We need a cooling pad for people who game or work for hours on a laptop at a desk. Their machines run hot, and the vents sit in different places, so the air has to reach a broad area of the underside. It must take laptops from 10 to 19 inches, which is roughly 250 to 450 mm wide and 180 to 330 mm deep. Allow 8 kg on top, because people lean on it. They want three slopes: nearly flat (under 5°), one in between, and one over 10°. The chosen slope mustn't collapse when someone picks the pad up.

It goes in a bag, so keep it within 520 × 400 × 55 mm when packed and under 1.8 kg, with nothing sticking out past the outline. Fan speed, down to off, must be adjustable on the pad without software. Gamers also expect coloured light all round the edge, with a choice of effect and colour. Power is 5 V at no more than 1.5 A, through our detachable cable, which has a standard USB Type-A plug (12.0 × 4.5 mm) at the pad end. Aim for under 35 dBA at full speed. No opening that leads to moving parts may be wider than 10 mm.

We plan on 60,000 a year. It should sell for about €45, so the factory cost has to stay under €12. How you make it and who supplies what is up to you.

The designer's answer:

**What the laptop and the desk ask**

The brief's 8 kg is about 80 N. I design for 100 N on the deck. In the worst case a user leans on one rear corner of the laptop and nearly all of it goes to one rear support. Packed height is the tight limit: the fan, the air gap under it, the slope and the controls share 55 mm.

**Moving air in a thin case**

1. **One large, slow fan.** The impeller is 184 mm across with a 48 mm hub, which sweeps about 24,800 mm². Four 80 mm fans, with blades of 76 mm and hubs of 35 mm, sweep 14,300 mm². The same flow would pass them 1.7 times as fast, with more noise and four motors to pay for. At 800 rpm the large fan's tips move at only 7.7 m/s.

2. **A bare motor, with the duct moulded into the case.** I buy a 5 V, 2 W brushless motor and mould the impeller. The upper shell forms the duct, so no separate fan frame is bought. The duct has a 190 mm bore and reaches down to the lower shell's floor, with only a small notch for the fan's lead, so hardly any air can circle back inside the case. The blades clear it by 3 mm.

3. **A well above the fan.** A faceted hollow about 324 × 230 mm spreads the air beyond the duct. Six posts carry the deck across it.

4. **A perforated steel deck.** Hexagons of 5.6 mm at a 7.5 mm pitch leave (5.6/7.5)² = 56% open. A moulded ABS grille would save a part. For equal bending stiffness it would have to be about 4.6 times as thick as the 0.6 mm steel, and its mould would need over two thousand small cores. The hub's top stays 4 mm below the steel.

5. **A grille below.** Eight spokes and six rings are moulded into the lower shell. The widest gap is 8.25 mm.

6. **Two rubber rests at the front.** They are 77 mm long and leave 227 mm between them, so a 250 mm laptop still catches about 11 mm of each. They stand 3.4 mm above the mesh.

**Three slopes that stay put**

7. **Feet for the first slope, two pairs of legs for the others.** Rear pods set the folded pad at 3°. Legs of 50.5 and 72.5 mm, from pin to tip centre, give 9° and 13°. One long pair with two stops would save two legs. At 9°, though, it would lean about 49° from vertical, and its load would act on a 55 mm arm instead of the short leg's 16 mm.

8. **Legs that lock under load.** A leg swings 100° and stops against the rear edge of its slot. On the desk it then leans 19° or 23° past vertical, so weight pushes it harder onto the stop. With all 100 N on one long leg, the stop takes 100 × sin 23° × 72.5 / 6.8 = about 420 N. Bending at the stop is about 24 MPa in the cored ABS section.

9. **A moulded leaf holds the open leg.** A cam on the hub bends a leaf of the upper shell by about 1 mm as it passes. I estimate that it resists folding with 39 N·mm. A long leg of about 10 g needs at most 0.1 N × 72.5 mm = 7 N·mm. With pins moulded on the legs, this saves a spring and a metal pin on each, which serves the cost aim.

**Controls and light inside the outline**

10. **A control bay in the wedge under the rear.** The 3° slope leaves room there, so the bay hangs 10 mm below the case and still clears the desk by nearly 6 mm. The USB port, speed knob and two buttons face rearward under the rim. The knob ends 2 mm inside the outline.

11. **A light guide between the shells.** A 45-LED addressable strip shines outward into a diffusing PC edge. The strip takes 0.75 A and the fan 0.4 A. The case plan is the same front and rear, so two like halves make the ring from one mould of half the size.

**Making 60,000 a year**

- **Shells:** injection-moulded ABS, nominally 2.5 mm thick with 1° draft. A pressed base of 0.8 mm steel would weigh about 1.0 kg against 0.42 kg for ABS, and would break the mass limit. The upper shell needs a straight pull only. The lower shell needs one slide, for the rear ports.
- **Deck:** DC01 steel, punched and formed from coil, then painted. Its bends have an inside radius of one sheet thickness. Eight tabs hold it, so it needs no screws.
- **Impeller and light guide:** injection-moulded PC. The blades do not overlap in plan, so the impeller's mould opens straight.
- **Legs, knob and button caps:** injection-moulded ABS, cored from the hidden side.
- **Rests and leg tips:** compression-moulded silicone. The rests' small barbs strip out of the mould.
- **Feet:** die-cut from self-adhesive rubber sheet.
- **Control board:** 1.6 mm FR4.
- **Bought:** motor, LED strip, potentiometer, switches, connectors and screws.

**Closing the case from below**

1. Screw the motor to the grille from below, clip its lead along a spoke and press on the impeller.
2. Solder the potentiometer, switches and headers to the board, and press on the button caps.
3. Lower the board into its bay and slide it 12 mm rearward, so that the shaft and caps enter their ports. Screw it down and press on the knob.
4. Fit the tips to the legs, drop the legs through their slots and fold them.
5. Stick on the LED strip, plug in both leads and set the guide halves on their tongue.
6. Pass the mesh tabs through the upper shell, fold them under and push in the rests.
7. Lower the upper shell. It closes the leg-pin seats and traps the guide. Drive ten screws from below.
8. Stick on the feet, then check starting, current, lights and blade clearance.

**Check against the brief**

- **Laptops of 10 to 19 inches:** met. The smallest still reaches both rests if it lies within about 10 mm of the middle, and the largest overhangs the case by a few millimetres.
- **8 kg:** designed for 100 N; to be tested. An elbow on the bare mesh over the fan must use up less than the 4 mm gap. That sag is still to be worked out; if it is too much, the deck needs thicker steel or the fan a lower hub. The legs' 24 MPa is below ABS's yield of roughly 40 MPa, but their creep under a standing load must be worked out too.
- **Slopes:** met. The deck stands at 3°, 9° and 13°. The raised rests take up to about 1° off at the laptop, so the steepest is still nearly 12°.
- **Slope holds when lifted:** to be tested; by the estimate above the leaf holds about five times what the leg's weight asks. Shoving a loaded pad rearward over a desk that grips can still fold the legs; on the short pair a friction coefficient of tan 19° = 0.34 is enough. This stays open: the legs need a latch, or the buyer must say whether shoving counts.
- **Packed size:** met, 471 × 354.5 × 46.5 mm, with nothing outside the outline.
- **Mass:** met, about 1.5 kg.
- **Current:** met, 0.75 + 0.4 = 1.15 A, plus a little for the controller.
- **USB cable:** to be tested. The port is sized for a Type-A receptacle, which isn't in the model yet; it must be chosen and its holes added to the board.
- **Openings:** met, 8.25 mm at the widest.
- **Fan speed, effect and colour on the pad:** one knob and two buttons on the pad are there for this, but the model has no controller yet. Its circuit and software, which must also turn the fan right off, are to be designed and tested.
- **Light all round:** met. The LEDs are about 34 mm apart, so how evenly they blend is to be judged on samples. More LEDs would draw more current.
- **Noise under 35 dBA:** to be tested.
- **Air over a broad area:** not shown. Outside the well the mesh lies on a closed floor, so air rises over only about 324 × 230 mm, half the underside of the largest laptop. The flow to vents beyond is to be tested; if it is too weak, the well must grow. Folded, the gap round the intake is about 2π × 95 × 10.3 = 6,100 mm², well below the grille's open 16,500 mm². I estimate 24 CFM at 3° and 37 CFM at 13°, against 64 CFM for the fan in free air. Taller feet and pods could widen the gap, as 55 − 46.5 = 8.5 mm of packed height is unused; this is still to be settled.
- **Laptop staying put at 13°:** only friction holds it. If the rests carry half the weight and the steel gives no grip, the rubber needs a coefficient of 0.46. To be tested.
- **Cost under €12:** not costed; parts, moulds and assembly must be priced before release. The single motor, the moulded duct, hinges and leaves, the shared guide mould and the tabbed deck all serve it.

design.py (build123d, millimetres) builds the pieces and their assembly, and ends with product, the parts list, where each made piece names the folder of its shop programs. Its other words: bodies: what moves as one, the first standing still; joins: how the copies of a body hold; joints: a tree, each at 0 in the pose drawn; holds_by: the pair that keeps a setting, or hand, or load; lifted: off the floor for this move; flexible: thin and springy; stops: copies that meet at the end of a range; followers: pushed along until they touch; cables: drawn only; order: each copy with the way it comes from, and how far; show: about six seconds of the product at work; set: formed after fitting; limbs: a latch, tab or flap that bends as part of its piece; carries: the load of its use; yearly: how many are made in a year; spec: the ratings, loads, sizes and flows of such a product; turn: leaves its place by turning.

FILE: design.py
"""Laptop cooling pad: one large fan under a perforated steel deck, a lit edge and two pairs of folding legs."""
import math
from functools import cache

from build123d import *
from build123d.topology import SkipClean


# Case. Heights count from the lower shell's underside, insets from the lit edge.
WALL, DRAFT, PLAY = 2.5, 1, 0.15
DEPTH, WAIST, SIDE_R, CORNER_R = 354.5, 444, 600, 20
CORNER = (197, 136)
CASE = (WAIST, SIDE_R, DEPTH, *CORNER, *CORNER)
TILT, LIFT = 3, 10.3  # on the feet, legs folded
GUIDE_Z, RIM_Z, DECK_Z, TOP_Z = 17, 22, 26.5, 27.5
EDGE, BEVEL, RIM = 2, 11, 12.5
GUIDE_W, LIP, TUB = 4.4, 1.2, 14
PANEL_W, PANEL_D = 220, 22
NOTCHES, NOTCH_PITCH, NOTCH_W, NOTCH_D = 11, 12, 5.5, 2
CASE_SCREWS = [(s * x, y) for s in (-1, 1) for x, y in ((70, -152), (197, -142), (197, 0), (197, 142), (70, 152))]
BOSS_Z, BOSS_D, PILOT, SCREW_HOLE = 15, 6, 2.3, 3.2
RIB_AT = 115

# Mesh deck
SHEET, BEND_R, MESH_GAP = 0.6, 0.6, 0.3
HOLE, HOLE_PITCH = 5.6, 7.5
ROW_PITCH = HOLE_PITCH * math.sin(math.pi / 3)
BORDER = 1.3  # plain metal beside bends and edges
GROOVE_W, GROOVE_Z, FOLD_Z = 1.6, 24.6, 22.5
TAB_W, TAB_FOLD = 10, 3.5
TABS = {-1: (-178, -60, 60, 178), 1: (-178, -122, 122, 178)}  # front and rear
BEND_Y = DEPTH / 2 - RIM - MESH_GAP - SHEET - BEND_R
FLANGE_END = GROOVE_Z + MESH_GAP
TAB_END = FOLD_Z + BEND_R - (BEND_R + SHEET / 2) * math.pi / 2 - TAB_FOLD
HOLE_R = HOLE / math.sqrt(3)
HEXAGON = [(HOLE_R * math.sin(k * math.pi / 3), HOLE_R * math.cos(k * math.pi / 3)) for k in range(-1, 5)]

# Laptop rests
REST_L, REST_W, REST_H, KERB = 77, 11, 4, 1
RESTS = [(-152, -143.5), (152, -143.5)]
STEM_D, STEM_PITCH = 4, 28

# Well, grille and fan
WELL = (324, 1200, 230, 126, 69, 133, 77)  # waist, side radius, depth, front corner, rear corner
BASIN = (313, 1200, 229, 105, 63, 105, 63)
WELL_R, WELL_DEPTH, WELL_FLOOR, BASIN_Y, BASIN_TILT = 8, 13, 0.55, 45, 2
DUCT_R, COLLAR_Z = 95, 21
POST_D, POSTS = 7, [(s * x, y) for s in (-1, 1) for x, y in ((68.5, -98), (116, 0), (68.5, 91))]
SPOKES, SPOKE_W, RINGS, RING_PITCH, RING_W, CENTRE_R = 8, 5, 6, 10, 3.5, 25
BLADES, FAN_R, HUB_R, BLADE_T = 13, 92, 24, 1.5
BLADE_ROWS = ((22.5, 7.5, 0.5, 8), (55, 18, -2.5, 11), (93, 27, 1.5, 10))  # radius, width, sweep, rise
MOTOR_Z, FAN_H, HUB_Z, BLADE_Z = 4.5, 18, 2.5, 9.5  # the fan's heights count from the motor's base
CUP_D, CUP_TOP, CUP_HOLE, CUP_HOLE_R = 35, 16, 4, 10
BASE_D, MOTOR_SCREW_R, LEAD_ANGLE, WIRE_D, CLIP_GRIP = 40, 13, 45, 1.2, 0.3

# Legs and feet
LEG_W, LEG_T, PIN_D = 24, 8, 6
TIP_L, TENON_W, TENON_L, TENON_T, TIP_GRIP = 10, 20, 7, 4, 0.5
HINGE_Y, HINGE_Z, SWING = 124, 6, 100
CAM_RISE, CAM_R, CAM_ANGLE = 1.3, 1.5, -55  # on a leg's hub; it passes a leaf, which then holds the leg open
LEAF_W, LEAF_T, LEAF_Z, LEAF_Y = 20, 1.5, 4, HINGE_Y + LEG_T / 2 + 0.25
SHORT_LEG, LONG_LEG = 50.5, 72.5  # pin to tip centre, for tilts of 9 and 13 degrees
LEGS = [(s * x, length) for x, length in ((148, SHORT_LEG), (184, LONG_LEG)) for s in (-1, 1)]
POCKET_W = LEG_W + 4 * PLAY
STOP_Y = (LEG_T / 2 - HINGE_Z * math.cos(math.radians(SWING))) / math.sin(math.radians(SWING))
FOOT_L, FOOT_W, FOOT_T = 30, 10, 2
FEET = [(x, y) for y in (-150, 150) for x in (-165, 165)]  # on the desk

# Controls and lights
BAY_W, BAY_D, BAY_Y, BAY_Z = 110, 60, 165, -10
BOARD_W, BOARD_D, BOARD_T, BOARD_Y, BOARD_Z = 90, 32, 1.6, 144.5, -2
BOARD_SCREWS = [(-19, 150), (19, 150)]
BOARD_TOP = BOARD_Z + BOARD_T
USB_AT = Vector(-33, 152, BOARD_TOP + 3.6)  # parts stand by their row of pins and their axis
POT_AT = Vector(33, 156.5, BOARD_TOP + 6.5)
SWITCHES = [Vector(x, 157.7, BOARD_TOP + 4) for x in (-8, 8)]
POT_PINS = [(-2.5, 0, 1), (0, 0, 1), (2.5, 0, 1), (-5, -3.3, 2.1), (5, -3.3, 2.1)]  # x, y and hole of an RK09K
SWITCH_PINS = [(-2.25, 0, 1), (2.25, 0, 1), (-3.5, -2.5, 1.3), (3.5, -2.5, 1.3)]  # of a PTS645
FAN_PLUG, STRIP_PLUG = (Vector(x, 133, BOARD_TOP) for x in (33, -12))
PLUG_PITCH, PLUG_D, PLUG_Y, HEADER_H, PLUG_H = 2, 4.5, -0.55, 6, 8  # JST PH
SHAFT_D, SHAFT_FLAT, SHAFT_END, FLAT_L, KNOB_D, KNOB_TURN = 6, 4.5, 16.6, 7, 14, 270
PLUNGER_D, PLUNGER_END, STROKE, CAP_D, CAP_SOCKET = 3.5, 5.85, 0.25, 6.5, 2.45
STRIP_AT, STRIP_W, STRIP_GAP, LEDS = 8.5, 5, 24, 45

POSE = Pos(0, 0, LIFT) * Rot(TILT, 0, 0)
UP = (Align.CENTER, Align.CENTER, Align.MIN)
DOWN = (Align.CENTER, Align.CENTER, Align.MAX)


def waisted(waist, radius, depth, front_x, front_y, rear_x, rear_y, inset=0):
    """A plan with hollow sides and four cut corners, each from an x on the straight edge to a y on the side."""
    front, rear = ((waist / 2 + radius - math.sqrt(radius**2 - y**2), y) for y in (-front_y, rear_y))
    with BuildSketch() as plan:
        with BuildLine():
            Polyline((0, -depth / 2), (front_x, -depth / 2), front)
            RadiusArc(front, rear, radius)
            Polyline(rear, (rear_x, depth / 2), (0, depth / 2))
            mirror(about=Plane.YZ)
        make_face()
        if inset:
            offset(amount=-inset, kind=Kind.INTERSECTION)
    return plan.face()


@cache
def outline(inset):
    """The case's plan."""
    with BuildSketch() as plan:
        add(waisted(*CASE, inset))
        fillet(plan.vertices(), CORNER_R - inset)
    return plan.face()


@cache
def deck_plan(inset):
    """The recess for the mesh, inside the rim and the rear panel."""
    with BuildSketch() as plan:
        add(waisted(*CASE, RIM))
        with Locations((0, DEPTH / 2 - RIM - PANEL_D / 2)):
            Trapezoid(PANEL_W, PANEL_D, 45, rotation=180, mode=Mode.SUBTRACT)
        fillet(plan.vertices(), 4)
        if inset:
            offset(amount=-inset)
    return plan.face()


def edging(*profile):
    """A profile of (inset, height) or (inset, height, radius) corners, swept round the case."""
    with BuildPart() as ring:
        with BuildSketch(Plane((0, DEPTH / 2, 0), (0, -1, 0), (-1, 0, 0))) as section:
            Polygon(*(corner[:2] for corner in profile), align=None)
            for inset, z, radius in (corner for corner in profile if len(corner) == 3):
                fillet(section.vertices().sort_by_distance((inset, z))[0], radius)
        sweep(path=outline(0).outer_wire())
    return ring.part


def notch_places():
    """The middle of each side notch on the rim's edge, with y pointing inward."""
    step = math.degrees(NOTCH_PITCH / SIDE_R)
    return [Rot(0, 0, side) * Pos(WAIST / 2 + SIDE_R, 0) * Rot(0, 0, 90 + (k - NOTCHES // 2) * step) * Pos(0, SIDE_R + EDGE)
            for side in (0, 180) for k in range(NOTCHES)]


def well(skin):
    """The faceted hollow round the fan's collar, with a step that deepens to the front; skin grows it by a wall."""
    edge_z = DECK_Z - WALL - skin
    with BuildPart() as dish:
        for z, size, grown in ((DECK_Z + 6, 1, skin + 0.3), (edge_z, 1, skin), (DECK_Z - WELL_DEPTH - skin, WELL_FLOOR, skin)):
            with BuildSketch(Plane.XY.offset(z)) as level:
                add(waisted(*(size * v for v in WELL), -size * grown))
                fillet(level.vertices(), size * (WELL_R + grown))
        loft(ruled=True)
    with BuildPart() as hollow:
        extrude(Pos(0, 0, DECK_Z) * waisted(*BASIN, -1.4 * skin), -20, taper=45)
        add(dish.part.rotate(Axis((0, BASIN_Y, edge_z), (1, 0, 0)), BASIN_TILT), mode=Mode.INTERSECT)
        add(dish.part)
        split(bisect_by=Plane.XY.offset(DECK_Z), keep=Keep.BOTTOM)
        with Locations((0, 0, COLLAR_Z - 1.2 * skin)):
            Cone(DUCT_R + 22, DUCT_R + 2, 15, align=DOWN, mode=Mode.SUBTRACT)
    return hollow.part


def duct_bore():
    return Solid.make_cone(DUCT_R, DUCT_R + 0.4, RIM_Z - WALL, Plane.XY.offset(WALL))


def make_upper_shell():
    with BuildPart() as air:
        add(well(0))
        with BuildSketch(Plane.XY.offset(DECK_Z)), Locations(POSTS):
            Circle(POST_D / 2)
        extrude(amount=-20, taper=-DRAFT, mode=Mode.SUBTRACT)
    with BuildPart() as shell:
        # bevelled rim and rear panel
        lip, under = GUIDE_W + PLAY, TOP_Z - WALL
        add(edging((EDGE, RIM_Z), (lip, RIM_Z), (lip, RIM_Z - LIP), (lip + LIP, RIM_Z - LIP), (lip + LIP + 0.1, RIM_Z + 1.2),
                   (BEVEL, under), (BEVEL, TOP_Z), (EDGE + 0.1, RIM_Z + WALL, 0.8)))
        extrude(Pos(0, 0, under) * outline(BEVEL), WALL)
        with BuildSketch(Plane.XY.offset(TOP_Z)), Locations(notch_places()), Locations((0, NOTCH_D + 0.1)):
            Trapezoid(NOTCH_W + 3.7, NOTCH_D + 1, 60, align=(Align.CENTER, Align.MAX))
        extrude(amount=RIM_Z - TOP_Z, taper=DRAFT, mode=Mode.SUBTRACT)
        # sunk deck, with a groove and slots for the mesh's flanges and tabs
        for outer, inner, z, mode in ((-2, GROOVE_W + 2, FOLD_Z, Mode.ADD), (0, GROOVE_W, GROOVE_Z, Mode.SUBTRACT)):
            with BuildSketch(Plane.XY.offset(z)):
                add(deck_plan(outer))
                add(deck_plan(inner), mode=Mode.SUBTRACT)
            extrude(amount=DECK_Z - z, mode=mode)
        extrude(Pos(0, 0, DECK_Z) * deck_plan(GROOVE_W + 1), -WALL)
        extrude(Pos(0, 0, DECK_Z) * deck_plan(0), WALL, mode=Mode.SUBTRACT)
        with Locations([(x, side * (DEPTH / 2 - RIM - GROOVE_W / 2), FOLD_Z) for side in TABS for x in TABS[side]]):
            Box(TAB_W + 1, GROOVE_W, WALL, align=UP, mode=Mode.SUBTRACT)
        # kerbs and stem holes for the rests
        with BuildSketch(Plane.XY.offset(DECK_Z)), Locations(RESTS):
            SlotOverall(REST_L + 2 * (KERB + PLAY), REST_W + 2 * (KERB + PLAY))
            SlotOverall(REST_L + 2 * PLAY, REST_W + 2 * PLAY, mode=Mode.SUBTRACT)
        extrude(amount=TOP_Z - DECK_Z)
        with Locations([(x, y, DECK_Z) for x, y in RESTS]), GridLocations(STEM_PITCH, 0, 3, 1):
            Hole(STEM_D / 2, WALL)
        # well, cored posts and duct
        add(well(WALL))
        with Locations((0, 0, WALL)):
            Cone(DUCT_R + 2.1, DUCT_R + WALL, COLLAR_Z - WALL - 1, align=UP)
        add(air.part, mode=Mode.SUBTRACT)
        add(duct_bore(), mode=Mode.SUBTRACT)
        with BuildSketch(Plane.XY.offset(DECK_Z - 2)), Locations(POSTS):
            Circle(POST_D / 2 - 1.5)
        extrude(amount=-20, taper=-DRAFT, mode=Mode.SUBTRACT)
        with Locations(Rot(0, 0, LEAD_ANGLE) * Pos(DUCT_R, 0, WALL)):
            Box(8, SPOKE_W, 4, mode=Mode.SUBTRACT)  # passage for the fan lead
        # screw bosses, keepers that close the seats of the legs' pins, and leaves behind the legs' cams
        with Locations([(x, y, BOSS_Z) for x, y in CASE_SCREWS]):
            Cone(BOSS_D / 2, BOSS_D / 2 + 0.1, TOP_Z - WALL - BOSS_Z, align=UP)
            Cone(PILOT / 2, PILOT / 2 - 0.1, DECK_Z - 2 - BOSS_Z, align=UP, mode=Mode.SUBTRACT)
        hinges, toe_z, web_z = [(x, HINGE_Y) for x, _ in LEGS], HINGE_Z + PIN_D / 2 + PLAY, HINGE_Z + LEG_T
        with BuildSketch(Plane.XY.offset(toe_z)), Locations(hinges), GridLocations(POCKET_W + WALL, 0, 2, 1):
            Rectangle(1.5, PIN_D - 0.4)
        extrude(amount=DECK_Z - 2 - toe_z, taper=-0.6)
        with BuildSketch(Plane.XY.offset(web_z)), Locations(hinges):
            Rectangle(POCKET_W + WALL, 1.3)
        extrude(amount=DECK_Z - 2 - web_z, taper=-0.6)
        with BuildSketch(Plane.XY.offset(LEAF_Z)), Locations([(x, LEAF_Y) for x, _ in LEGS]):
            Rectangle(LEAF_W, LEAF_T, align=(Align.CENTER, Align.MIN))
        extrude(amount=DECK_Z - 2 - LEAF_Z, taper=-0.6)
    return shell.part


@cache
def mesh_plan():
    """The flat of the mesh between its two bends, with a window round each rest."""
    with BuildSketch() as plan:
        add(deck_plan(MESH_GAP + SHEET))
        Rectangle(2 * WAIST, 2 * BEND_Y, mode=Mode.INTERSECT)
        with Locations(RESTS):
            SlotOverall(REST_L + 4 * KERB, REST_W + 4 * KERB, mode=Mode.SUBTRACT)
    return plan.face()


def mesh_rows():
    """Each row of the perforation as (y, [x of its holes]); the first and last lie beyond the sheet."""
    with BuildSketch() as field:
        add(mesh_plan())
        offset(amount=-BORDER - HOLE_R)
    inside, rows, columns = field.face().is_inside, int(BEND_Y / ROW_PITCH) + 2, int(WAIST / 2 / HOLE_PITCH) + 2
    staggered = [[(i + shift) * HOLE_PITCH for i in range(-columns, columns)] for shift in (0, 0.5)]
    return [(j * ROW_PITCH, [x for x in staggered[j % 2] if inside((x, j * ROW_PITCH))]) for j in range(-rows, rows + 1)]


def mesh_web(front, rear):
    """The zigzag of metal between one row of holes and the next."""
    corners = []
    for (y, holes), sense, half in ((front, 1, HEXAGON[:3]), (rear, -1, HEXAGON[2:] + HEXAGON[:1])):
        corners += [(-sense * WAIST, y + HOLE_R / 2), *((x + u, y + v) for x in holes[::sense] for u, v in half), (sense * WAIST, y + HOLE_R / 2)]
    return Face(Wire.make_polygon(corners))


def mesh_flanges():
    """Each straight edge of the mesh that is turned down, short of the recess's corners, as (side, x of its middle, length)."""
    return [(side, edge.center().X, edge.length - 2) for side in TABS
            for edge in mesh_plan().edges().filter_by(Axis.X) if abs(edge.center().Y - side * BEND_Y) < 0.01]


def make_mesh_deck(folded=True):
    # only the front and rear edges are turned down
    lips = [(*flange, FLANGE_END, False) for flange in mesh_flanges()]
    tabs = [(side, x, TAB_W, FOLD_Z + BEND_R if folded else TAB_END, folded) for side in TABS for x in TABS[side]]
    with BuildPart() as flanges:
        for side, x, width, end_z, hooked in lips + tabs:
            with BuildSketch(Plane((x, 0, 0), (0, side, 0), (side, 0, 0))):
                with BuildLine():
                    knee = JernArc((BEND_Y, DECK_Z + SHEET), (1, 0), BEND_R + SHEET, -90) @ 1
                    ankle = Line(knee, (knee.X, end_z)) @ 1
                    if hooked:
                        heel = JernArc(ankle, (0, -1), BEND_R + SHEET, -90) @ 1
                        Line(heel, heel - (TAB_FOLD, 0))
                    offset(amount=SHEET, side=Side.RIGHT)
                make_face()
            extrude(amount=width / 2, both=True)
    with BuildSketch() as scrap:
        Rectangle(3 * WAIST, 3 * DEPTH)
        add(mesh_plan(), mode=Mode.SUBTRACT)
    rows = mesh_rows()
    with SkipClean():
        webs = [face for front, rear in zip(rows, rows[1:]) for face in mesh_web(front, rear).cut(*scrap.faces()).faces()]
        return flanges.part.fuse(*(Solid.extrude(face.move(Pos(0, 0, DECK_Z)), (0, 0, SHEET)) for face in webs), glue=True)


def make_laptop_rest():
    with BuildPart() as rest:
        with BuildSketch():
            SlotOverall(REST_L, REST_W)
        extrude(amount=REST_H)
        fillet(rest.edges().group_by(Axis.Z)[-1], 2)
        with GridLocations(STEM_PITCH, 0, 3, 1):  # barbed stems
            Cylinder(STEM_D / 2, WALL, align=DOWN)
            with Locations((0, 0, -WALL)):
                Cone(STEM_D / 2 - 0.7, STEM_D / 2 + 0.6, 3, align=DOWN)
    return rest.part


def make_light_guide():
    with BuildPart() as guide:
        near, far, roof = EDGE - PLAY, EDGE + LIP + PLAY, GUIDE_Z + LIP + 0.3  # groove for the tongue
        add(edging((0, GUIDE_Z), (near, GUIDE_Z), (near, roof), (far, roof), (far, GUIDE_Z), (GUIDE_W, GUIDE_Z),
                   (GUIDE_W - 0.1, RIM_Z), (0.1, RIM_Z, 1)))
        with BuildSketch(Plane.XY.offset(RIM_Z)), Locations(notch_places()):
            Trapezoid(NOTCH_W + 1.8, NOTCH_D - PLAY, 60, align=(Align.CENTER, Align.MIN))
        extrude(amount=2)
        # two like halves meet between notches
        split(bisect_by=Plane.XZ.rotated((0, 0, math.degrees(NOTCH_PITCH / WAIST))).offset(PLAY / 2))
    return guide.part


def leg_slots():
    """The openings that the legs drop through, with the seats of their pins and room for the leaves; the rear edge stops the open leg."""
    with BuildPart() as slots:
        for x, _ in LEGS:
            with BuildSketch(), Locations((x, HINGE_Y)):
                Rectangle(POCKET_W, 2 * STOP_Y)
            extrude(amount=BOSS_Z, taper=-DRAFT)
            with BuildSketch(Plane.YZ.offset(x)), Locations((HINGE_Y, HINGE_Z)):
                seat = PIN_D / 2 + PLAY
                Circle(seat)
                Polygon((seat, 0), (seat + 0.2, LEG_T), (-seat - 0.2, LEG_T), (-seat, 0), align=None)
            extrude(amount=POCKET_W / 2 + WALL + 1, both=True)
            with BuildSketch(Plane.XY.offset(WALL)), Locations((x, HINGE_Y + STOP_Y)):
                Rectangle(LEAF_W + WALL, 3 * WALL)
            extrude(amount=BOSS_Z - WALL, taper=-DRAFT)
    return slots.part


def ports():
    """The openings in the control bay's rear wall."""
    with BuildPart() as openings:
        with BuildSketch(Plane.XZ.offset(-BAY_Y)):
            with Locations((USB_AT.X, USB_AT.Z)):
                RectangleRounded(15.4, 8.2, 0.5)  # for a USB Type-A receptacle, plug 12.0 x 4.5
            with Locations((POT_AT.X, POT_AT.Z)):
                Circle(SHAFT_D / 2 + 0.5)
            with Locations([(place.X, place.Z) for place in SWITCHES]):
                Circle(CAP_D / 2 + 0.25)
        extrude(amount=WALL + 1, both=True)
    return openings.part


def tub(skin):
    """The lower shell's hull with its control bay and rear pods; skin shrinks it by a wall."""
    with BuildPart() as hull:
        foot, top = TUB + 3 + 0.4 * skin, GUIDE_Z
        add(edging((foot, skin), (foot, top), (TUB + skin, top), (TUB + 0.3 + skin, 2.7 + 0.4 * skin, 4 - skin)))
        extrude(Pos(0, 0, skin) * outline(foot), top - skin)
        with BuildSketch(Plane.XY.offset(BAY_Z + skin)), Locations((0, BAY_Y - BAY_D / 2)):
            RectangleRounded(BAY_W - 2 * skin, BAY_D - 2 * skin, 5 - skin)
        extrude(amount=GUIDE_Z - 1 - BAY_Z, taper=-DRAFT)
        fillet(hull.edges().group_by(Axis.Z)[0], 3.5 - skin)
        with BuildSketch(Plane(POSE.inverse()).offset(1.2 + 1.2 * skin)), Locations(FEET[2:]):
            SlotOverall(FOOT_L + 3 - 2 * skin, FOOT_W + 3 - 2 * skin)
        extrude(amount=18, taper=-TILT - 2 * DRAFT)
    return hull.part

def make_lower_shell():
    with BuildPart() as shell:
        # hull, ledge with the guide's tongue, and the wall that carries the LED strip
        under, top = GUIDE_Z - WALL, GUIDE_Z + STRIP_W
        add(edging((EDGE, GUIDE_Z), (EDGE + 0.1, under), (TUB + 1, under), (TUB + 1, GUIDE_Z), (STRIP_AT + 1.5, GUIDE_Z),
                   (STRIP_AT + 1.4, top), (STRIP_AT + 0.1, top), (STRIP_AT, GUIDE_Z), (EDGE + LIP, GUIDE_Z),
                   (EDGE + LIP, GUIDE_Z + LIP), (EDGE + 0.1, GUIDE_Z + LIP)))
        with Locations((0, DEPTH / 2 - STRIP_AT, GUIDE_Z)):
            Box(STRIP_GAP, 4, STRIP_W, align=UP, mode=Mode.SUBTRACT)
        add(tub(0))
        add(tub(WALL), mode=Mode.SUBTRACT)
        # seats for the feet, and floor ribs
        desk = Plane(POSE.inverse())
        with BuildSketch(desk.offset(1.2)), Locations(FEET[:2]):
            SlotOverall(FOOT_L + 3, FOOT_W + 3)
        extrude(amount=2, taper=-TILT - 2 * DRAFT)
        with BuildSketch(desk.offset(FOOT_T)), Locations(FEET):
            SlotOverall(FOOT_L + 2 * PLAY, FOOT_W + 2 * PLAY)
        extrude(amount=-1, taper=-TILT - 2 * DRAFT, mode=Mode.SUBTRACT)
        with BuildSketch(Plane.XY.offset(WALL)):
            with GridLocations(2 * RIB_AT, 0, 2, 1):
                Rectangle(1.4, DEPTH)
            with Locations((0, -RIB_AT)):
                Rectangle(2 * WAIST, 1.4)
            add(outline(TUB + 1.5), mode=Mode.INTERSECT)
        extrude(amount=3)
        # leg pockets with finger room, and bumps that pinch the folded tips
        for x, length in LEGS:
            for skin, mode in ((WALL, Mode.ADD), (0, Mode.SUBTRACT)):
                with BuildSketch(), Locations((x, HINGE_Y + STOP_Y + skin)):
                    Rectangle(POCKET_W + 2 * skin, length + 22 + 2 * skin, align=(Align.CENTER, Align.MAX))
                extrude(amount=HINGE_Z + LEG_T / 2 + skin, taper=0.6, mode=mode)
            with Locations((x, HINGE_Y - length + 2)), GridLocations(POCKET_W + 1.6, 0, 2, 1):
                Cone(1.1, 1.4, HINGE_Z + LEG_T / 2, align=UP)
        add(leg_slots(), mode=Mode.SUBTRACT)
        # screw towers
        with Locations(CASE_SCREWS):
            Cone(5.5, 5.2, BOSS_Z, align=UP)
            Cone(3.7, 3.4, BOSS_Z - 2, align=UP, mode=Mode.SUBTRACT)
            Cylinder(SCREW_HOLE / 2, BOSS_Z, align=UP, mode=Mode.SUBTRACT)
        # bosses and rails under the board
        height = BOARD_Z - BAY_Z - WALL
        with Locations([(x, y, BOARD_Z) for x, y in BOARD_SCREWS]):
            Cone(BOSS_D / 2 + 0.1, BOSS_D / 2, height, align=DOWN)
            Cone(PILOT / 2 - 0.1, PILOT / 2, height + 0.5, align=DOWN, mode=Mode.SUBTRACT)
        with BuildSketch(Plane.XY.offset(BOARD_Z)), Locations((0, BOARD_Y)), GridLocations(BOARD_W - 3, 0, 2, 1):
            Rectangle(1.3, BOARD_D - 2)
        extrude(amount=-height, taper=-DRAFT)
        add(ports(), mode=Mode.SUBTRACT)
        # motor seat, clips for the fan lead, and the grille
        with Locations((0, 0, WALL)):
            Cone(BASE_D / 2 + 2, BASE_D / 2, MOTOR_Z - WALL, align=UP)
        Cone(BASE_D / 2 + 1, BASE_D / 2 - 1, MOTOR_Z - WALL, align=UP, mode=Mode.SUBTRACT)
        with PolarLocations(MOTOR_SCREW_R, 3):
            Cylinder(1.2, MOTOR_Z, align=UP, mode=Mode.SUBTRACT)
        with Locations(Rot(0, 0, LEAD_ANGLE) * Pos((CENTRE_R + DUCT_R) / 2, 0, WALL)), GridLocations(2 * RING_PITCH, 3 * WIRE_D - CLIP_GRIP, 3, 2):
            Box(4, WIRE_D, 2, align=UP)
        with BuildSketch():
            Circle(DUCT_R)
            for k in range(RINGS, 0, -1):
                Circle(CENTRE_R + k * RING_PITCH + RING_W / 2, mode=Mode.SUBTRACT)
                Circle(CENTRE_R + k * RING_PITCH - RING_W / 2)
            Circle(CENTRE_R, mode=Mode.SUBTRACT)
            with PolarLocations(DUCT_R / 2, SPOKES):
                Rectangle(DUCT_R + 2, SPOKE_W, mode=Mode.SUBTRACT)
        extrude(amount=WALL, mode=Mode.SUBTRACT)
    return shell.part


def blade_line(width, sweep, rise):
    """Trailing edge, middle and leading edge of a blade's cambered section, as (y, z)."""
    return [(sweep - width / 2, BLADE_Z + rise / 2), (sweep, BLADE_Z - rise / 12), (sweep + width / 2, BLADE_Z - rise / 2)]


def make_impeller():
    with BuildPart() as blade:
        for radius, width, sweep, rise in BLADE_ROWS:
            half = BLADE_T / 2 * math.hypot(1, rise / width)
            with BuildSketch(Plane.YZ.offset(radius)):
                with BuildLine():
                    face, back = (ThreePointArc([(y, z + h) for y, z in blade_line(width, sweep, rise)]) for h in (half, -half))
                    Line(face @ 0, back @ 0)
                    Line(face @ 1, back @ 1)
                make_face()
        loft()
        Cylinder(FAN_R, FAN_H, align=UP, mode=Mode.INTERSECT)
    with BuildPart() as impeller:
        with Locations((0, 0, HUB_Z)):
            Cone(HUB_R, HUB_R - 0.3, FAN_H - HUB_Z, align=UP)
        fillet(impeller.edges().sort_by(Axis.Z)[-1], 2)
        with PolarLocations(0, BLADES, 90):
            add(blade.part)
        with Locations((0, 0, CUP_TOP)):
            Cone(HUB_R - 1.6, HUB_R - 1.9, CUP_TOP - HUB_Z, align=DOWN, mode=Mode.SUBTRACT)
            # sleeve, 0.1 tight on the rotor cup, and pegs that take the torque
            Cone(CUP_D / 2 + 1.3, CUP_D / 2 + 1.5, 8, align=DOWN)
            Cylinder((CUP_D - 0.1) / 2, 3, align=DOWN, mode=Mode.SUBTRACT)
            with Locations((0, 0, -3)):
                Cone(CUP_D / 2, (CUP_D - 0.1) / 2, 5, align=DOWN, mode=Mode.SUBTRACT)
            with PolarLocations(CUP_HOLE_R, 4):
                Cylinder(CUP_HOLE / 2 - 0.1, 1.2, align=DOWN)
    return impeller.part


def make_leg(length):
    # lies folded, pins on the x axis
    bar = length + LEG_T / 2 - TIP_L
    with BuildPart() as leg:
        Cylinder(LEG_T / 2, LEG_W + 1, rotation=(0, 90, 0))
        Box(LEG_W + 1, bar + 1, LEG_T, align=(Align.CENTER, Align.MAX, Align.CENTER))
        with BuildSketch():
            Rectangle(LEG_W, 2 * bar)
        extrude(amount=LEG_T, both=True, taper=DRAFT, mode=Mode.INTERSECT)
        with BuildSketch(Plane.YZ), Locations(Rot(0, 0, CAM_ANGLE)):
            Circle(LEG_T / 2)
            with Locations((LEG_T / 2 + CAM_RISE - CAM_R, 0)):
                Circle(CAM_R)
            make_hull()
        extrude(amount=LEAF_W / 2, both=True)
        Cylinder(PIN_D / 2, POCKET_W + 2 * WALL, rotation=(0, 90, 0))
        Box(TENON_W, bar + TENON_L, TENON_T, align=(Align.CENTER, Align.MAX, Align.CENTER))
        with BuildSketch(Plane.XY.offset(LEG_T / 2)), Locations((0, 1.5)), GridLocations(7.2, 0, 3, 1):
            RectangleRounded(5.4, bar - 0.5, 1, align=(Align.CENTER, Align.MAX))
        extrude(amount=WALL - LEG_T, taper=DRAFT, mode=Mode.SUBTRACT)
    return leg.part


def make_short_leg():
    return make_leg(SHORT_LEG)


def make_long_leg():
    return make_leg(LONG_LEG)


def make_leg_tip():
    # round end on the x axis, socket toward +z, stretched over the leg's tenon
    with BuildPart() as tip:
        Cylinder(LEG_T / 2, LEG_W, rotation=(0, 90, 0))
        Box(LEG_W, LEG_T, TIP_L - LEG_T / 2, align=UP)
        with Locations((0, 0, TIP_L - LEG_T / 2)):
            Box(TENON_W - 0.1, TENON_T - TIP_GRIP, TENON_L, align=DOWN, mode=Mode.SUBTRACT)
    return tip.part


def make_foot():
    with BuildPart() as foot:
        with BuildSketch():
            SlotOverall(FOOT_L, FOOT_W)
        extrude(amount=FOOT_T)
    return foot.part


def make_control_board():
    with BuildPart() as board:
        with BuildSketch():
            RectangleRounded(BOARD_W, BOARD_D, 1)
            with Locations([(x, y - BOARD_Y) for x, y in BOARD_SCREWS]):
                Circle(SCREW_HOLE / 2, mode=Mode.SUBTRACT)
            for place, pins in ((POT_AT, POT_PINS), *((place, SWITCH_PINS) for place in SWITCHES)):
                for x, y, hole in pins:
                    with Locations((place.X + x, place.Y + y - BOARD_Y)):
                        Circle(hole / 2, mode=Mode.SUBTRACT)
            for place, ways in ((FAN_PLUG, 2), (STRIP_PLUG, 3)):
                with Locations((place.X, place.Y - BOARD_Y)), GridLocations(PLUG_PITCH, 0, ways, 1):
                    Circle(0.75 / 2, mode=Mode.SUBTRACT)
        extrude(amount=BOARD_T)
    return board.part


def flatted(tight=0):
    """The section of a 6 mm potentiometer shaft, 4.5 over its flat."""
    with BuildSketch() as section:
        Circle((SHAFT_D - tight) / 2)
        with Locations((0, SHAFT_FLAT - tight / 2)):
            Rectangle(SHAFT_D, SHAFT_D, mode=Mode.SUBTRACT)
    return section.face()


def make_speed_knob():
    # fluted; its bore leads in to a land that is 0.1 tight on the shaft
    with BuildPart() as knob:
        Cone(KNOB_D / 2, KNOB_D / 2 - 0.5, FLAT_L + 2, align=UP)
        fillet(knob.edges().sort_by(Axis.Z)[-1], 0.8)
        with PolarLocations(KNOB_D / 2, 12, 15):
            Cone(0.8, 1.3, FLAT_L + 2, align=UP, mode=Mode.SUBTRACT)
        extrude(flatted(0.1), FLAT_L, mode=Mode.SUBTRACT)
        extrude(flatted(-0.4), 2.5, mode=Mode.SUBTRACT)
        with BuildSketch(), Locations((0, SHAFT_D / 2 + 0.8)):
            SlotOverall(5, 1.6)
        extrude(amount=FLAT_L - 1, taper=DRAFT, mode=Mode.SUBTRACT)
    return knob.part


def make_button_cap():
    # its flange lies behind the wall and clear of it
    with BuildPart() as cap:
        Cone(CAP_D / 2, CAP_D / 2 - 0.1, 5.9, align=UP)
        fillet(cap.edges().sort_by(Axis.Z)[-1], 0.8)
        Cylinder(CAP_D / 2 + 1, 1, align=UP)
        Cylinder((PLUNGER_D - 0.06) / 2, CAP_SOCKET, align=UP, mode=Mode.SUBTRACT)
    return cap.part


# Bought parts
def make_motor_stator():
    with BuildPart() as stator:
        Cylinder(BASE_D / 2, 4, align=UP)
        Cylinder(CUP_D / 2 - 4, CUP_TOP - 3, align=UP)
        with Locations((0, 0, 1)):
            Cylinder(1.53, CUP_TOP, align=UP, mode=Mode.SUBTRACT)
        with PolarLocations(MOTOR_SCREW_R, 3):
            Cylinder(1, 3.5, align=UP, mode=Mode.SUBTRACT)  # M2
    return stator.part


def make_motor_rotor():
    with BuildPart() as rotor:
        with Locations((0, 0, CUP_TOP)):
            Cylinder(CUP_D / 2, 11, align=DOWN)
            with Locations((0, 0, -1)):
                Cylinder(CUP_D / 2 - 3.5, 10, align=DOWN, mode=Mode.SUBTRACT)
            Cylinder(1.5, CUP_TOP - 1, align=DOWN)
            with PolarLocations(CUP_HOLE_R, 4):
                Hole(CUP_HOLE / 2, 1)
    return rotor.part


def make_led_strip():
    track = outline(STRIP_AT - 1).outer_wire()
    start = track.param_at_point((0, DEPTH / 2 - STRIP_AT + 1))
    spots = [(start + (k + 0.5) / LEDS) % 1 for k in range(LEDS)]
    with BuildPart() as strip:
        add(edging((STRIP_AT - 0.4, 0), (STRIP_AT, 0), (STRIP_AT + 0.1, STRIP_W), (STRIP_AT - 0.3, STRIP_W)))
        with Locations([Plane(track @ t + (0, 0, STRIP_W / 2), track % t, (0, 0, 1)) for t in spots]):
            Box(3.5, 1.6, 3.5)
        with Locations((0, DEPTH / 2)):
            Box(STRIP_GAP, 2 * TUB, STRIP_W, align=UP, mode=Mode.SUBTRACT)
    return strip.part


def soldered_body(place, size, bore, pins):
    """The housing of a part on the board: bore along z, pins toward +y."""
    height = place.Z - BOARD_TOP
    with BuildPart() as body:
        with Locations((0, height)):
            Box(*size, align=(Align.CENTER, Align.MAX, Align.CENTER))
        Cylinder(bore / 2, size[2], align=UP, mode=Mode.SUBTRACT)
        for x, z, hole in pins:
            with Locations((x, height, z)):
                Cylinder(hole / 2 - 0.1, 6, rotation=(90, 0, 0))
    return body.part


def make_potentiometer():
    return soldered_body(POT_AT, (9.8, 12, 6.8), SHAFT_D + 0.06, POT_PINS)


def make_potentiometer_shaft():
    with BuildPart() as shaft:
        Cylinder(SHAFT_D / 2, SHAFT_END - FLAT_L - 0.5, align=UP)
        extrude(flatted(), SHAFT_END)
    return shaft.part


def make_tact_switch():
    return soldered_body(SWITCHES[0], (7.4, 7.2, 5.2), PLUNGER_D + 0.1, SWITCH_PINS)


def make_switch_plunger():
    with BuildPart() as plunger:
        with Locations((0, 0, STROKE)):
            Cylinder(PLUNGER_D / 2, PLUNGER_END - STROKE, align=UP)
    return plunger.part


def make_plug(ways, tight=0.04):
    with BuildPart() as plug:
        with Locations((0, PLUG_Y, PLUG_H)):
            Box(ways * PLUG_PITCH + 1.8, PLUG_D, PLUG_H - HEADER_H, align=DOWN)
            Box(ways * PLUG_PITCH + 0.8, PLUG_D - 1.1 + tight, 6.85, align=DOWN)
        with GridLocations(PLUG_PITCH, 0, ways, 1):
            Box(0.5, 0.5, HEADER_H, align=UP, mode=Mode.SUBTRACT)
    return plug.part


def make_header(ways):
    with BuildPart() as header:
        with Locations((0, PLUG_Y)):
            Box(ways * PLUG_PITCH + 1.9, PLUG_D, HEADER_H, align=UP)
        add(make_plug(ways, tight=0), mode=Mode.SUBTRACT)
        with GridLocations(PLUG_PITCH, 0, ways, 1):
            Box(0.5, 0.5, 8)
    return header.part


def make_screw(d, length, head_d, head_h):
    with BuildPart() as screw:
        Cylinder(head_d / 2, head_h, align=UP)
        fillet(screw.edges().sort_by(Axis.Z)[-1], head_h / 2)
        Cylinder(d / 2, length, align=DOWN)
        with Locations((0, 0, head_h)), PolarLocations(0, 2, 0, 180):
            Box(head_d / 2, d / 5, head_h, mode=Mode.SUBTRACT)
    return screw.part


if __name__ == "__main__":
    rearward, motor = Rot(-90, 0, 0), POSE * Pos(0, 0, MOTOR_Z)
    rest, guide, short_leg, long_leg = make_laptop_rest(), make_light_guide(), make_short_leg(), make_long_leg()
    tip, foot, cap, switch, plunger = make_leg_tip(), make_foot(), make_button_cap(), make_tact_switch(), make_switch_plunger()
    case_screw, board_screw, motor_screw = make_screw(2.9, 9.5, 5.5, 2.4), make_screw(2.9, 6.5, 5.5, 2.4), make_screw(2, 5, 4, 1.6)
    assembly = Compound(children=[
        POSE * make_lower_shell(),  # Lower shell-1
        POSE * make_upper_shell(),  # Upper shell-1
        POSE * make_mesh_deck(),  # Mesh deck-1
        *[POSE * Pos(x, y, DECK_Z) * rest for x, y in RESTS],  # Laptop rest
        *[POSE * Rot(0, 0, turn) * guide for turn in (0, 180)],  # Light guide
        POSE * Pos(0, 0, GUIDE_Z) * make_led_strip(),  # LED strip-1
        motor * make_motor_stator(),  # Motor stator-1
        motor * make_motor_rotor(),  # Motor rotor-1
        motor * make_impeller(),  # Impeller-1
        *[motor * place * Pos(0, 0, -WALL) * Rot(180, 0, 0) * motor_screw for place in PolarLocations(MOTOR_SCREW_R, 3)],  # Motor screw
        *[POSE * Pos(x, HINGE_Y, HINGE_Z) * short_leg for x, _ in LEGS[:2]],  # Short leg
        *[POSE * Pos(x, HINGE_Y, HINGE_Z) * long_leg for x, _ in LEGS[2:]],  # Long leg
        *[POSE * Pos(x, HINGE_Y - length, HINGE_Z) * rearward * tip for x, length in LEGS],  # Leg tip
        *[Pos(x, y) * foot for x, y in FEET],  # Foot
        POSE * Pos(0, BOARD_Y, BOARD_Z) * make_control_board(),  # Control board-1
        POSE * Pos(POT_AT) * rearward * make_potentiometer(),  # Potentiometer-1
        POSE * Pos(POT_AT) * rearward * make_potentiometer_shaft(),  # Potentiometer shaft-1
        POSE * Pos(POT_AT) * rearward * Pos(0, 0, SHAFT_END - FLAT_L) * make_speed_knob(),  # Speed knob-1
        *[POSE * Pos(place) * rearward * switch for place in SWITCHES],  # Tact switch
        *[POSE * Pos(place) * rearward * plunger for place in SWITCHES],  # Switch plunger
        *[POSE * Pos(place) * rearward * Pos(0, 0, PLUNGER_END - CAP_SOCKET) * cap for place in SWITCHES],  # Button cap
        POSE * Pos(FAN_PLUG) * make_header(2),  # Fan header-1
        POSE * Pos(FAN_PLUG) * make_plug(2),  # Fan plug-1
        POSE * Pos(STRIP_PLUG) * make_header(3),  # Strip header-1
        POSE * Pos(STRIP_PLUG) * make_plug(3),  # Strip plug-1
        *[POSE * Pos(x, y, BOARD_TOP) * board_screw for x, y in BOARD_SCREWS],  # Board screw
        *[POSE * Pos(x, y, BOSS_Z - 2) * Rot(180, 0, 0) * case_screw for x, y in CASE_SCREWS],  # Case screw
    ])


def at(*point):
    """A point of the case, as the pad stands on the desk."""
    return list((POSE * Pos(*point)).position)


def way(*direction):
    return list(Vector(*direction).rotate(Axis.X, TILT))


def copies(name, count):
    return [f"{name}-{k + 1}" for k in range(count)]


def fan_wire(side, colour):
    """From the motor's base along a spoke, under the duct and down into its plug."""
    out = Vector(1, 0, 0).rotate(Axis.Z, LEAD_ANGLE)
    spoke = [Vector(r, side * WIRE_D / 2, z).rotate(Axis.Z, LEAD_ANGLE)
             for r, z in ((BASE_D / 2, MOTOR_Z + 1), (CENTRE_R + 5, WALL + 0.7), (DUCT_R + 5, WALL + 0.7))]
    x, y = FAN_PLUG.X - side * PLUG_PITCH / 2, FAN_PLUG.Y
    return {"d": WIRE_D, "finish": f"{colour} plastic", "through": [
        *(["case", at(p), way(out)] for p in spoke), ["case", at(x + 30, y - 35, 8), way(-1, 1, 0)],
        ["case", at(x, y - 7, 13), REAR], ["case", at(x, y, BOARD_TOP + PLUG_H), BELOW]]}


def strip_wire(k, colour):
    """From the pads at the strip's end down into its plug."""
    x, y, z = STRIP_PLUG.X + k * PLUG_PITCH, STRIP_PLUG.Y, GUIDE_Z + STRIP_W / 2 + 1.5 * k
    return {"d": WIRE_D, "finish": f"{colour} plastic", "through": [
        ["case", at(-STRIP_GAP / 2, DEPTH / 2 - STRIP_AT + 0.2, z), [1, 0, 0]], ["case", at(-4, BAY_Y - 6, z), way(0, -1, 0)],
        ["case", at(x, y + 7, 16), way(0, -1, -0.5)], ["case", at(x, y, BOARD_TOP + PLUG_H), BELOW]]}


ABOVE, BELOW, REAR = way(0, 0, 1), way(0, 0, -1), way(0, 1, 0)
MOTOR = "brushless outer-rotor fan motor 5 V 2 W 800 rpm, with Hall driver and sleeve bearing"
POT = "rotary potentiometer RK09K 10k, 6 mm flatted shaft, with end stops"
SWITCH = "right-angle tact switch PTS645 12 V 50 mA, 1.6 N, with return dome"
LEG_NAMES = copies("Short leg", 2) + copies("Long leg", 2)
LEG_PAIRS = dict(zip(("left short leg", "right short leg", "left long leg", "right long leg"), zip(LEG_NAMES, copies("Leg tip", 4))))
BUTTONS = {"effect button": 1, "colour button": 2}

product = {
    "name": "Laptop cooling pad",
    "yearly": 60000,
    "pieces": {
        "Lower shell": {"folder": "lower_shell", "material": "ABS", "finish": "#262626 plastic"},
        "Upper shell": {"folder": "upper_shell", "material": "ABS", "finish": "#262626 plastic"},
        "Mesh deck": {"folder": "mesh_deck", "material": "steel DC01", "finish": "#3a3a3a paint", "set": True},
        "Laptop rest": {"folder": "laptop_rest", "material": "silicone", "finish": "#333333 rubber"},
        "Light guide": {"folder": "light_guide", "material": "PC", "finish": "frosted translucent white plastic"},
        "Impeller": {"folder": "impeller", "material": "PC", "finish": "frosted clear plastic"},
        "Short leg": {"folder": "short_leg", "material": "ABS", "finish": "#262626 plastic"},
        "Long leg": {"folder": "long_leg", "material": "ABS", "finish": "#262626 plastic"},
        "Leg tip": {"folder": "leg_tip", "material": "silicone", "finish": "black rubber"},
        "Foot": {"folder": "foot", "material": "rubber", "finish": "black rubber"},
        "Control board": {"folder": "control_board", "material": "FR4", "finish": "green plastic"},
        "Speed knob": {"folder": "speed_knob", "material": "ABS", "finish": "#262626 plastic"},
        "Button cap": {"folder": "button_cap", "material": "ABS", "finish": "#262626 plastic"},
        "LED strip": {"bought": "self-adhesive addressable RGB LED strip 5 V 3.75 W, 5 mm wide, 45 LEDs", "finish": "white plastic", "grams": 12, "flexible": True},
        "Motor stator": {"bought": MOTOR, "finish": "black plastic", "grams": 40, "threads": [
            {"male": False, "d": 2, "pitch": 0.4, "from": list(p.position), "to": list(p.position + (0, 0, 3.5))} for p in PolarLocations(MOTOR_SCREW_R, 3)]},
        "Motor rotor": {"bought": MOTOR, "finish": "zinc steel", "grams": 25},
        "Potentiometer": {"bought": POT, "finish": "zinc steel", "grams": 2},
        "Potentiometer shaft": {"bought": POT, "finish": "black plastic", "grams": 0.5},
        "Tact switch": {"bought": SWITCH, "finish": "zinc steel", "grams": 0.4},
        "Switch plunger": {"bought": SWITCH, "finish": "black plastic", "grams": 0.1},
        "Fan header": {"bought": "JST B2B-PH-K header, 2 A", "finish": "white plastic", "grams": 0.1},
        "Strip header": {"bought": "JST B3B-PH-K header, 2 A", "finish": "white plastic", "grams": 0.2},
        "Fan plug": {"bought": "JST PHR-2 plug with crimp contacts, 2 A", "finish": "white plastic", "grams": 0.2},
        "Strip plug": {"bought": "JST PHR-3 plug with crimp contacts, 2 A", "finish": "white plastic", "grams": 0.3},
        "Case screw": {"bought": "TAPPING 2.9x9.5"},
        "Board screw": {"bought": "TAPPING 2.9x6.5"},
        "Motor screw": {"bought": "ISO7045 M2x5"},
    },
    "bodies": {
        "case": ["Lower shell-1"],
        "fan": ["Motor rotor-1", "Impeller-1"],
        "knob": ["Potentiometer shaft-1", "Speed knob-1"],
        **{name: [f"Switch plunger-{k}", f"Button cap-{k}"] for name, k in BUTTONS.items()},
        **LEG_PAIRS,
    },
    "joins": [
        ["Mesh deck-1", "Upper shell-1", "stake"],
        *[[name, "Upper shell-1", "snap"] for name in copies("Laptop rest", 2)],
        *[[name, "Lower shell-1", "glue"] for name in ["LED strip-1", *copies("Foot", 4)]],
        *[[name, "Control board-1", "solder"] for name in ["Fan header-1", "Strip header-1", "Potentiometer-1", *copies("Tact switch", 2)]],
        ["Fan plug-1", "Fan header-1", "press"],
        ["Strip plug-1", "Strip header-1", "press"],
        ["Impeller-1", "Motor rotor-1", "press"],
        ["Speed knob-1", "Potentiometer shaft-1", "press"],
        *[[f"Button cap-{k}", f"Switch plunger-{k}", "press"] for k in BUTTONS.values()],
        *[[tip, leg, "press"] for leg, tip in LEG_PAIRS.values()],
    ],
    "joints": [
        {"name": "fan", "type": "hinge", "on": "case", "moves": "fan", "at": at(0, 0, MOTOR_Z), "axis": ABOVE},
        {"name": "knob", "type": "hinge", "on": "case", "moves": "knob", "at": at(POT_AT), "axis": REAR,
         "range": [-KNOB_TURN / 2, KNOB_TURN / 2], "holds_by": ["Potentiometer-1", "Potentiometer shaft-1"]},
        *[{"name": name, "type": "slide", "on": "case", "moves": name, "at": at(place), "axis": way(0, -1, 0), "range": [0, STROKE]}
          for name, place in zip(BUTTONS, SWITCHES)],
        *[{"name": name, "type": "hinge", "on": "case", "moves": name, "at": at(x, HINGE_Y, HINGE_Z), "axis": [1, 0, 0],
           "range": [0, SWING], "lifted": True, "holds_by": [LEG_PAIRS[name][1], "Lower shell-1"]} for name, (x, _) in zip(LEG_PAIRS, LEGS)],
    ],
    "stops": [
        *[{"joint": name, "at": STROKE, "between": [f"Switch plunger-{k}", f"Tact switch-{k}"]} for name, k in BUTTONS.items()],  # at 0 the switch holds its own plunger
        *[{"joint": name, "at": end, "between": [leg, "Lower shell-1"]} for name, (leg, _) in LEG_PAIRS.items() for end in (0, SWING)],
    ],

    "limbs": [{"name": f"{name} leaf", "of": "Upper shell-1", "at": at(x, LEAF_Y + LEAF_T / 2, DECK_Z - WALL), "axis": [1, 0, 0], "range": [0, 4],
               "box": [[x - LEAF_W / 2 - 1, LEAF_Y - 1, LEAF_Z - 1], [x + LEAF_W / 2 + 1, LEAF_Y + LEAF_T + 1, DECK_Z - WALL - 0.1]]}
              for name, (x, _) in zip(LEG_PAIRS, LEGS)],
    "followers": [{"joint": f"{name} leaf", "between": [f"{name} leaf", leg], "toward": -1} for name, (leg, _) in LEG_PAIRS.items()],
    "cables": [fan_wire(1, "red"), fan_wire(-1, "black"), strip_wire(-1, "red"), strip_wire(0, "green"), strip_wire(1, "black")],
    "order": [
        {"put": ["Lower shell-1"]},
        {"put": ["Motor stator-1", "Motor rotor-1"], "from": ABOVE, "travel": 30},
        {"put": copies("Motor screw", 3), "from": BELOW, "travel": 30},
        {"put": ["Impeller-1"], "from": ABOVE, "travel": 30},
        {"group": "controls", "steps": [
            {"put": ["Control board-1"]},
            {"put": ["Fan header-1", "Strip header-1"], "from": ABOVE, "travel": 20},
            {"put": ["Potentiometer-1", "Potentiometer shaft-1"], "from": ABOVE, "travel": 20},
            *[{"put": [f"Tact switch-{k}", f"Switch plunger-{k}"], "from": ABOVE, "travel": 20} for k in BUTTONS.values()],
            {"put": copies("Button cap", 2), "from": REAR, "travel": 20}]},
        {"put": ["@controls"], "path": [way(0, -12, 0), way(0, 0, 40)]},
        {"put": copies("Board screw", 2), "from": ABOVE, "travel": 35},
        {"put": ["Speed knob-1"], "from": REAR, "travel": 25},
        *[{"group": name, "steps": [{"put": [leg]}, {"put": [tip], "from": way(0, -1, 0), "travel": 15}]} for name, (leg, tip) in LEG_PAIRS.items()],
        *[{"put": [f"@{name}"], "turn": {"at": at(0, HINGE_Y, HINGE_Z), "axis": [1, 0, 0], "angle": 90}, "from": ABOVE, "travel": 100} for name in LEG_PAIRS],
        {"put": ["LED strip-1"], "from": ABOVE, "travel": 20},
        {"put": ["Fan plug-1", "Strip plug-1"], "from": ABOVE, "travel": 30},
        {"put": ["Light guide-1"], "from": ABOVE, "travel": 20},
        {"put": ["Light guide-2"], "from": ABOVE, "travel": 20},
        {"group": "deck", "steps": [
            {"put": ["Upper shell-1"]},
            {"put": ["Mesh deck-1"], "from": ABOVE, "travel": 15},
            {"put": copies("Laptop rest", 2), "from": ABOVE, "travel": 15}]},
        {"put": ["@deck"], "from": ABOVE, "travel": 30},
        {"put": copies("Case screw", len(CASE_SCREWS)), "from": BELOW, "travel": 45},
        {"put": copies("Foot", 4), "from": [0, 0, -1], "travel": 10},
    ],
    "show": [
        {"move": {"effect button": STROKE}, "seconds": 0.3},
        {"light": True, "move": {"effect button": 0}, "seconds": 0.5},
        {"move": {"knob": KNOB_TURN / 2, "fan": 180}, "seconds": 1},
        {"move": {"fan": 1180}, "seconds": 2, "steady": True},
        {"move": {"colour button": STROKE, "fan": 1330}, "seconds": 0.3, "steady": True},
        {"move": {"colour button": 0, "fan": 1480}, "seconds": 0.3, "steady": True},
        {"move": {"left long leg": SWING, "right long leg": SWING, "fan": 2230}, "seconds": 1.5, "steady": True},
    ],
    "carries": [{"on": ["Mesh deck-1", *copies("Laptop rest", 2)], "newtons": 100}],
    "spec": {"size": [471, 354.5, 46.5], "grams": 1520, "volts": 5, "watts": 6,
             "flows": [{"of": "air", "bar": 0, "in": at(23, -55, WALL + 1), "out": at(DUCT_R + 30, 20, DECK_Z - 3)}]},
}
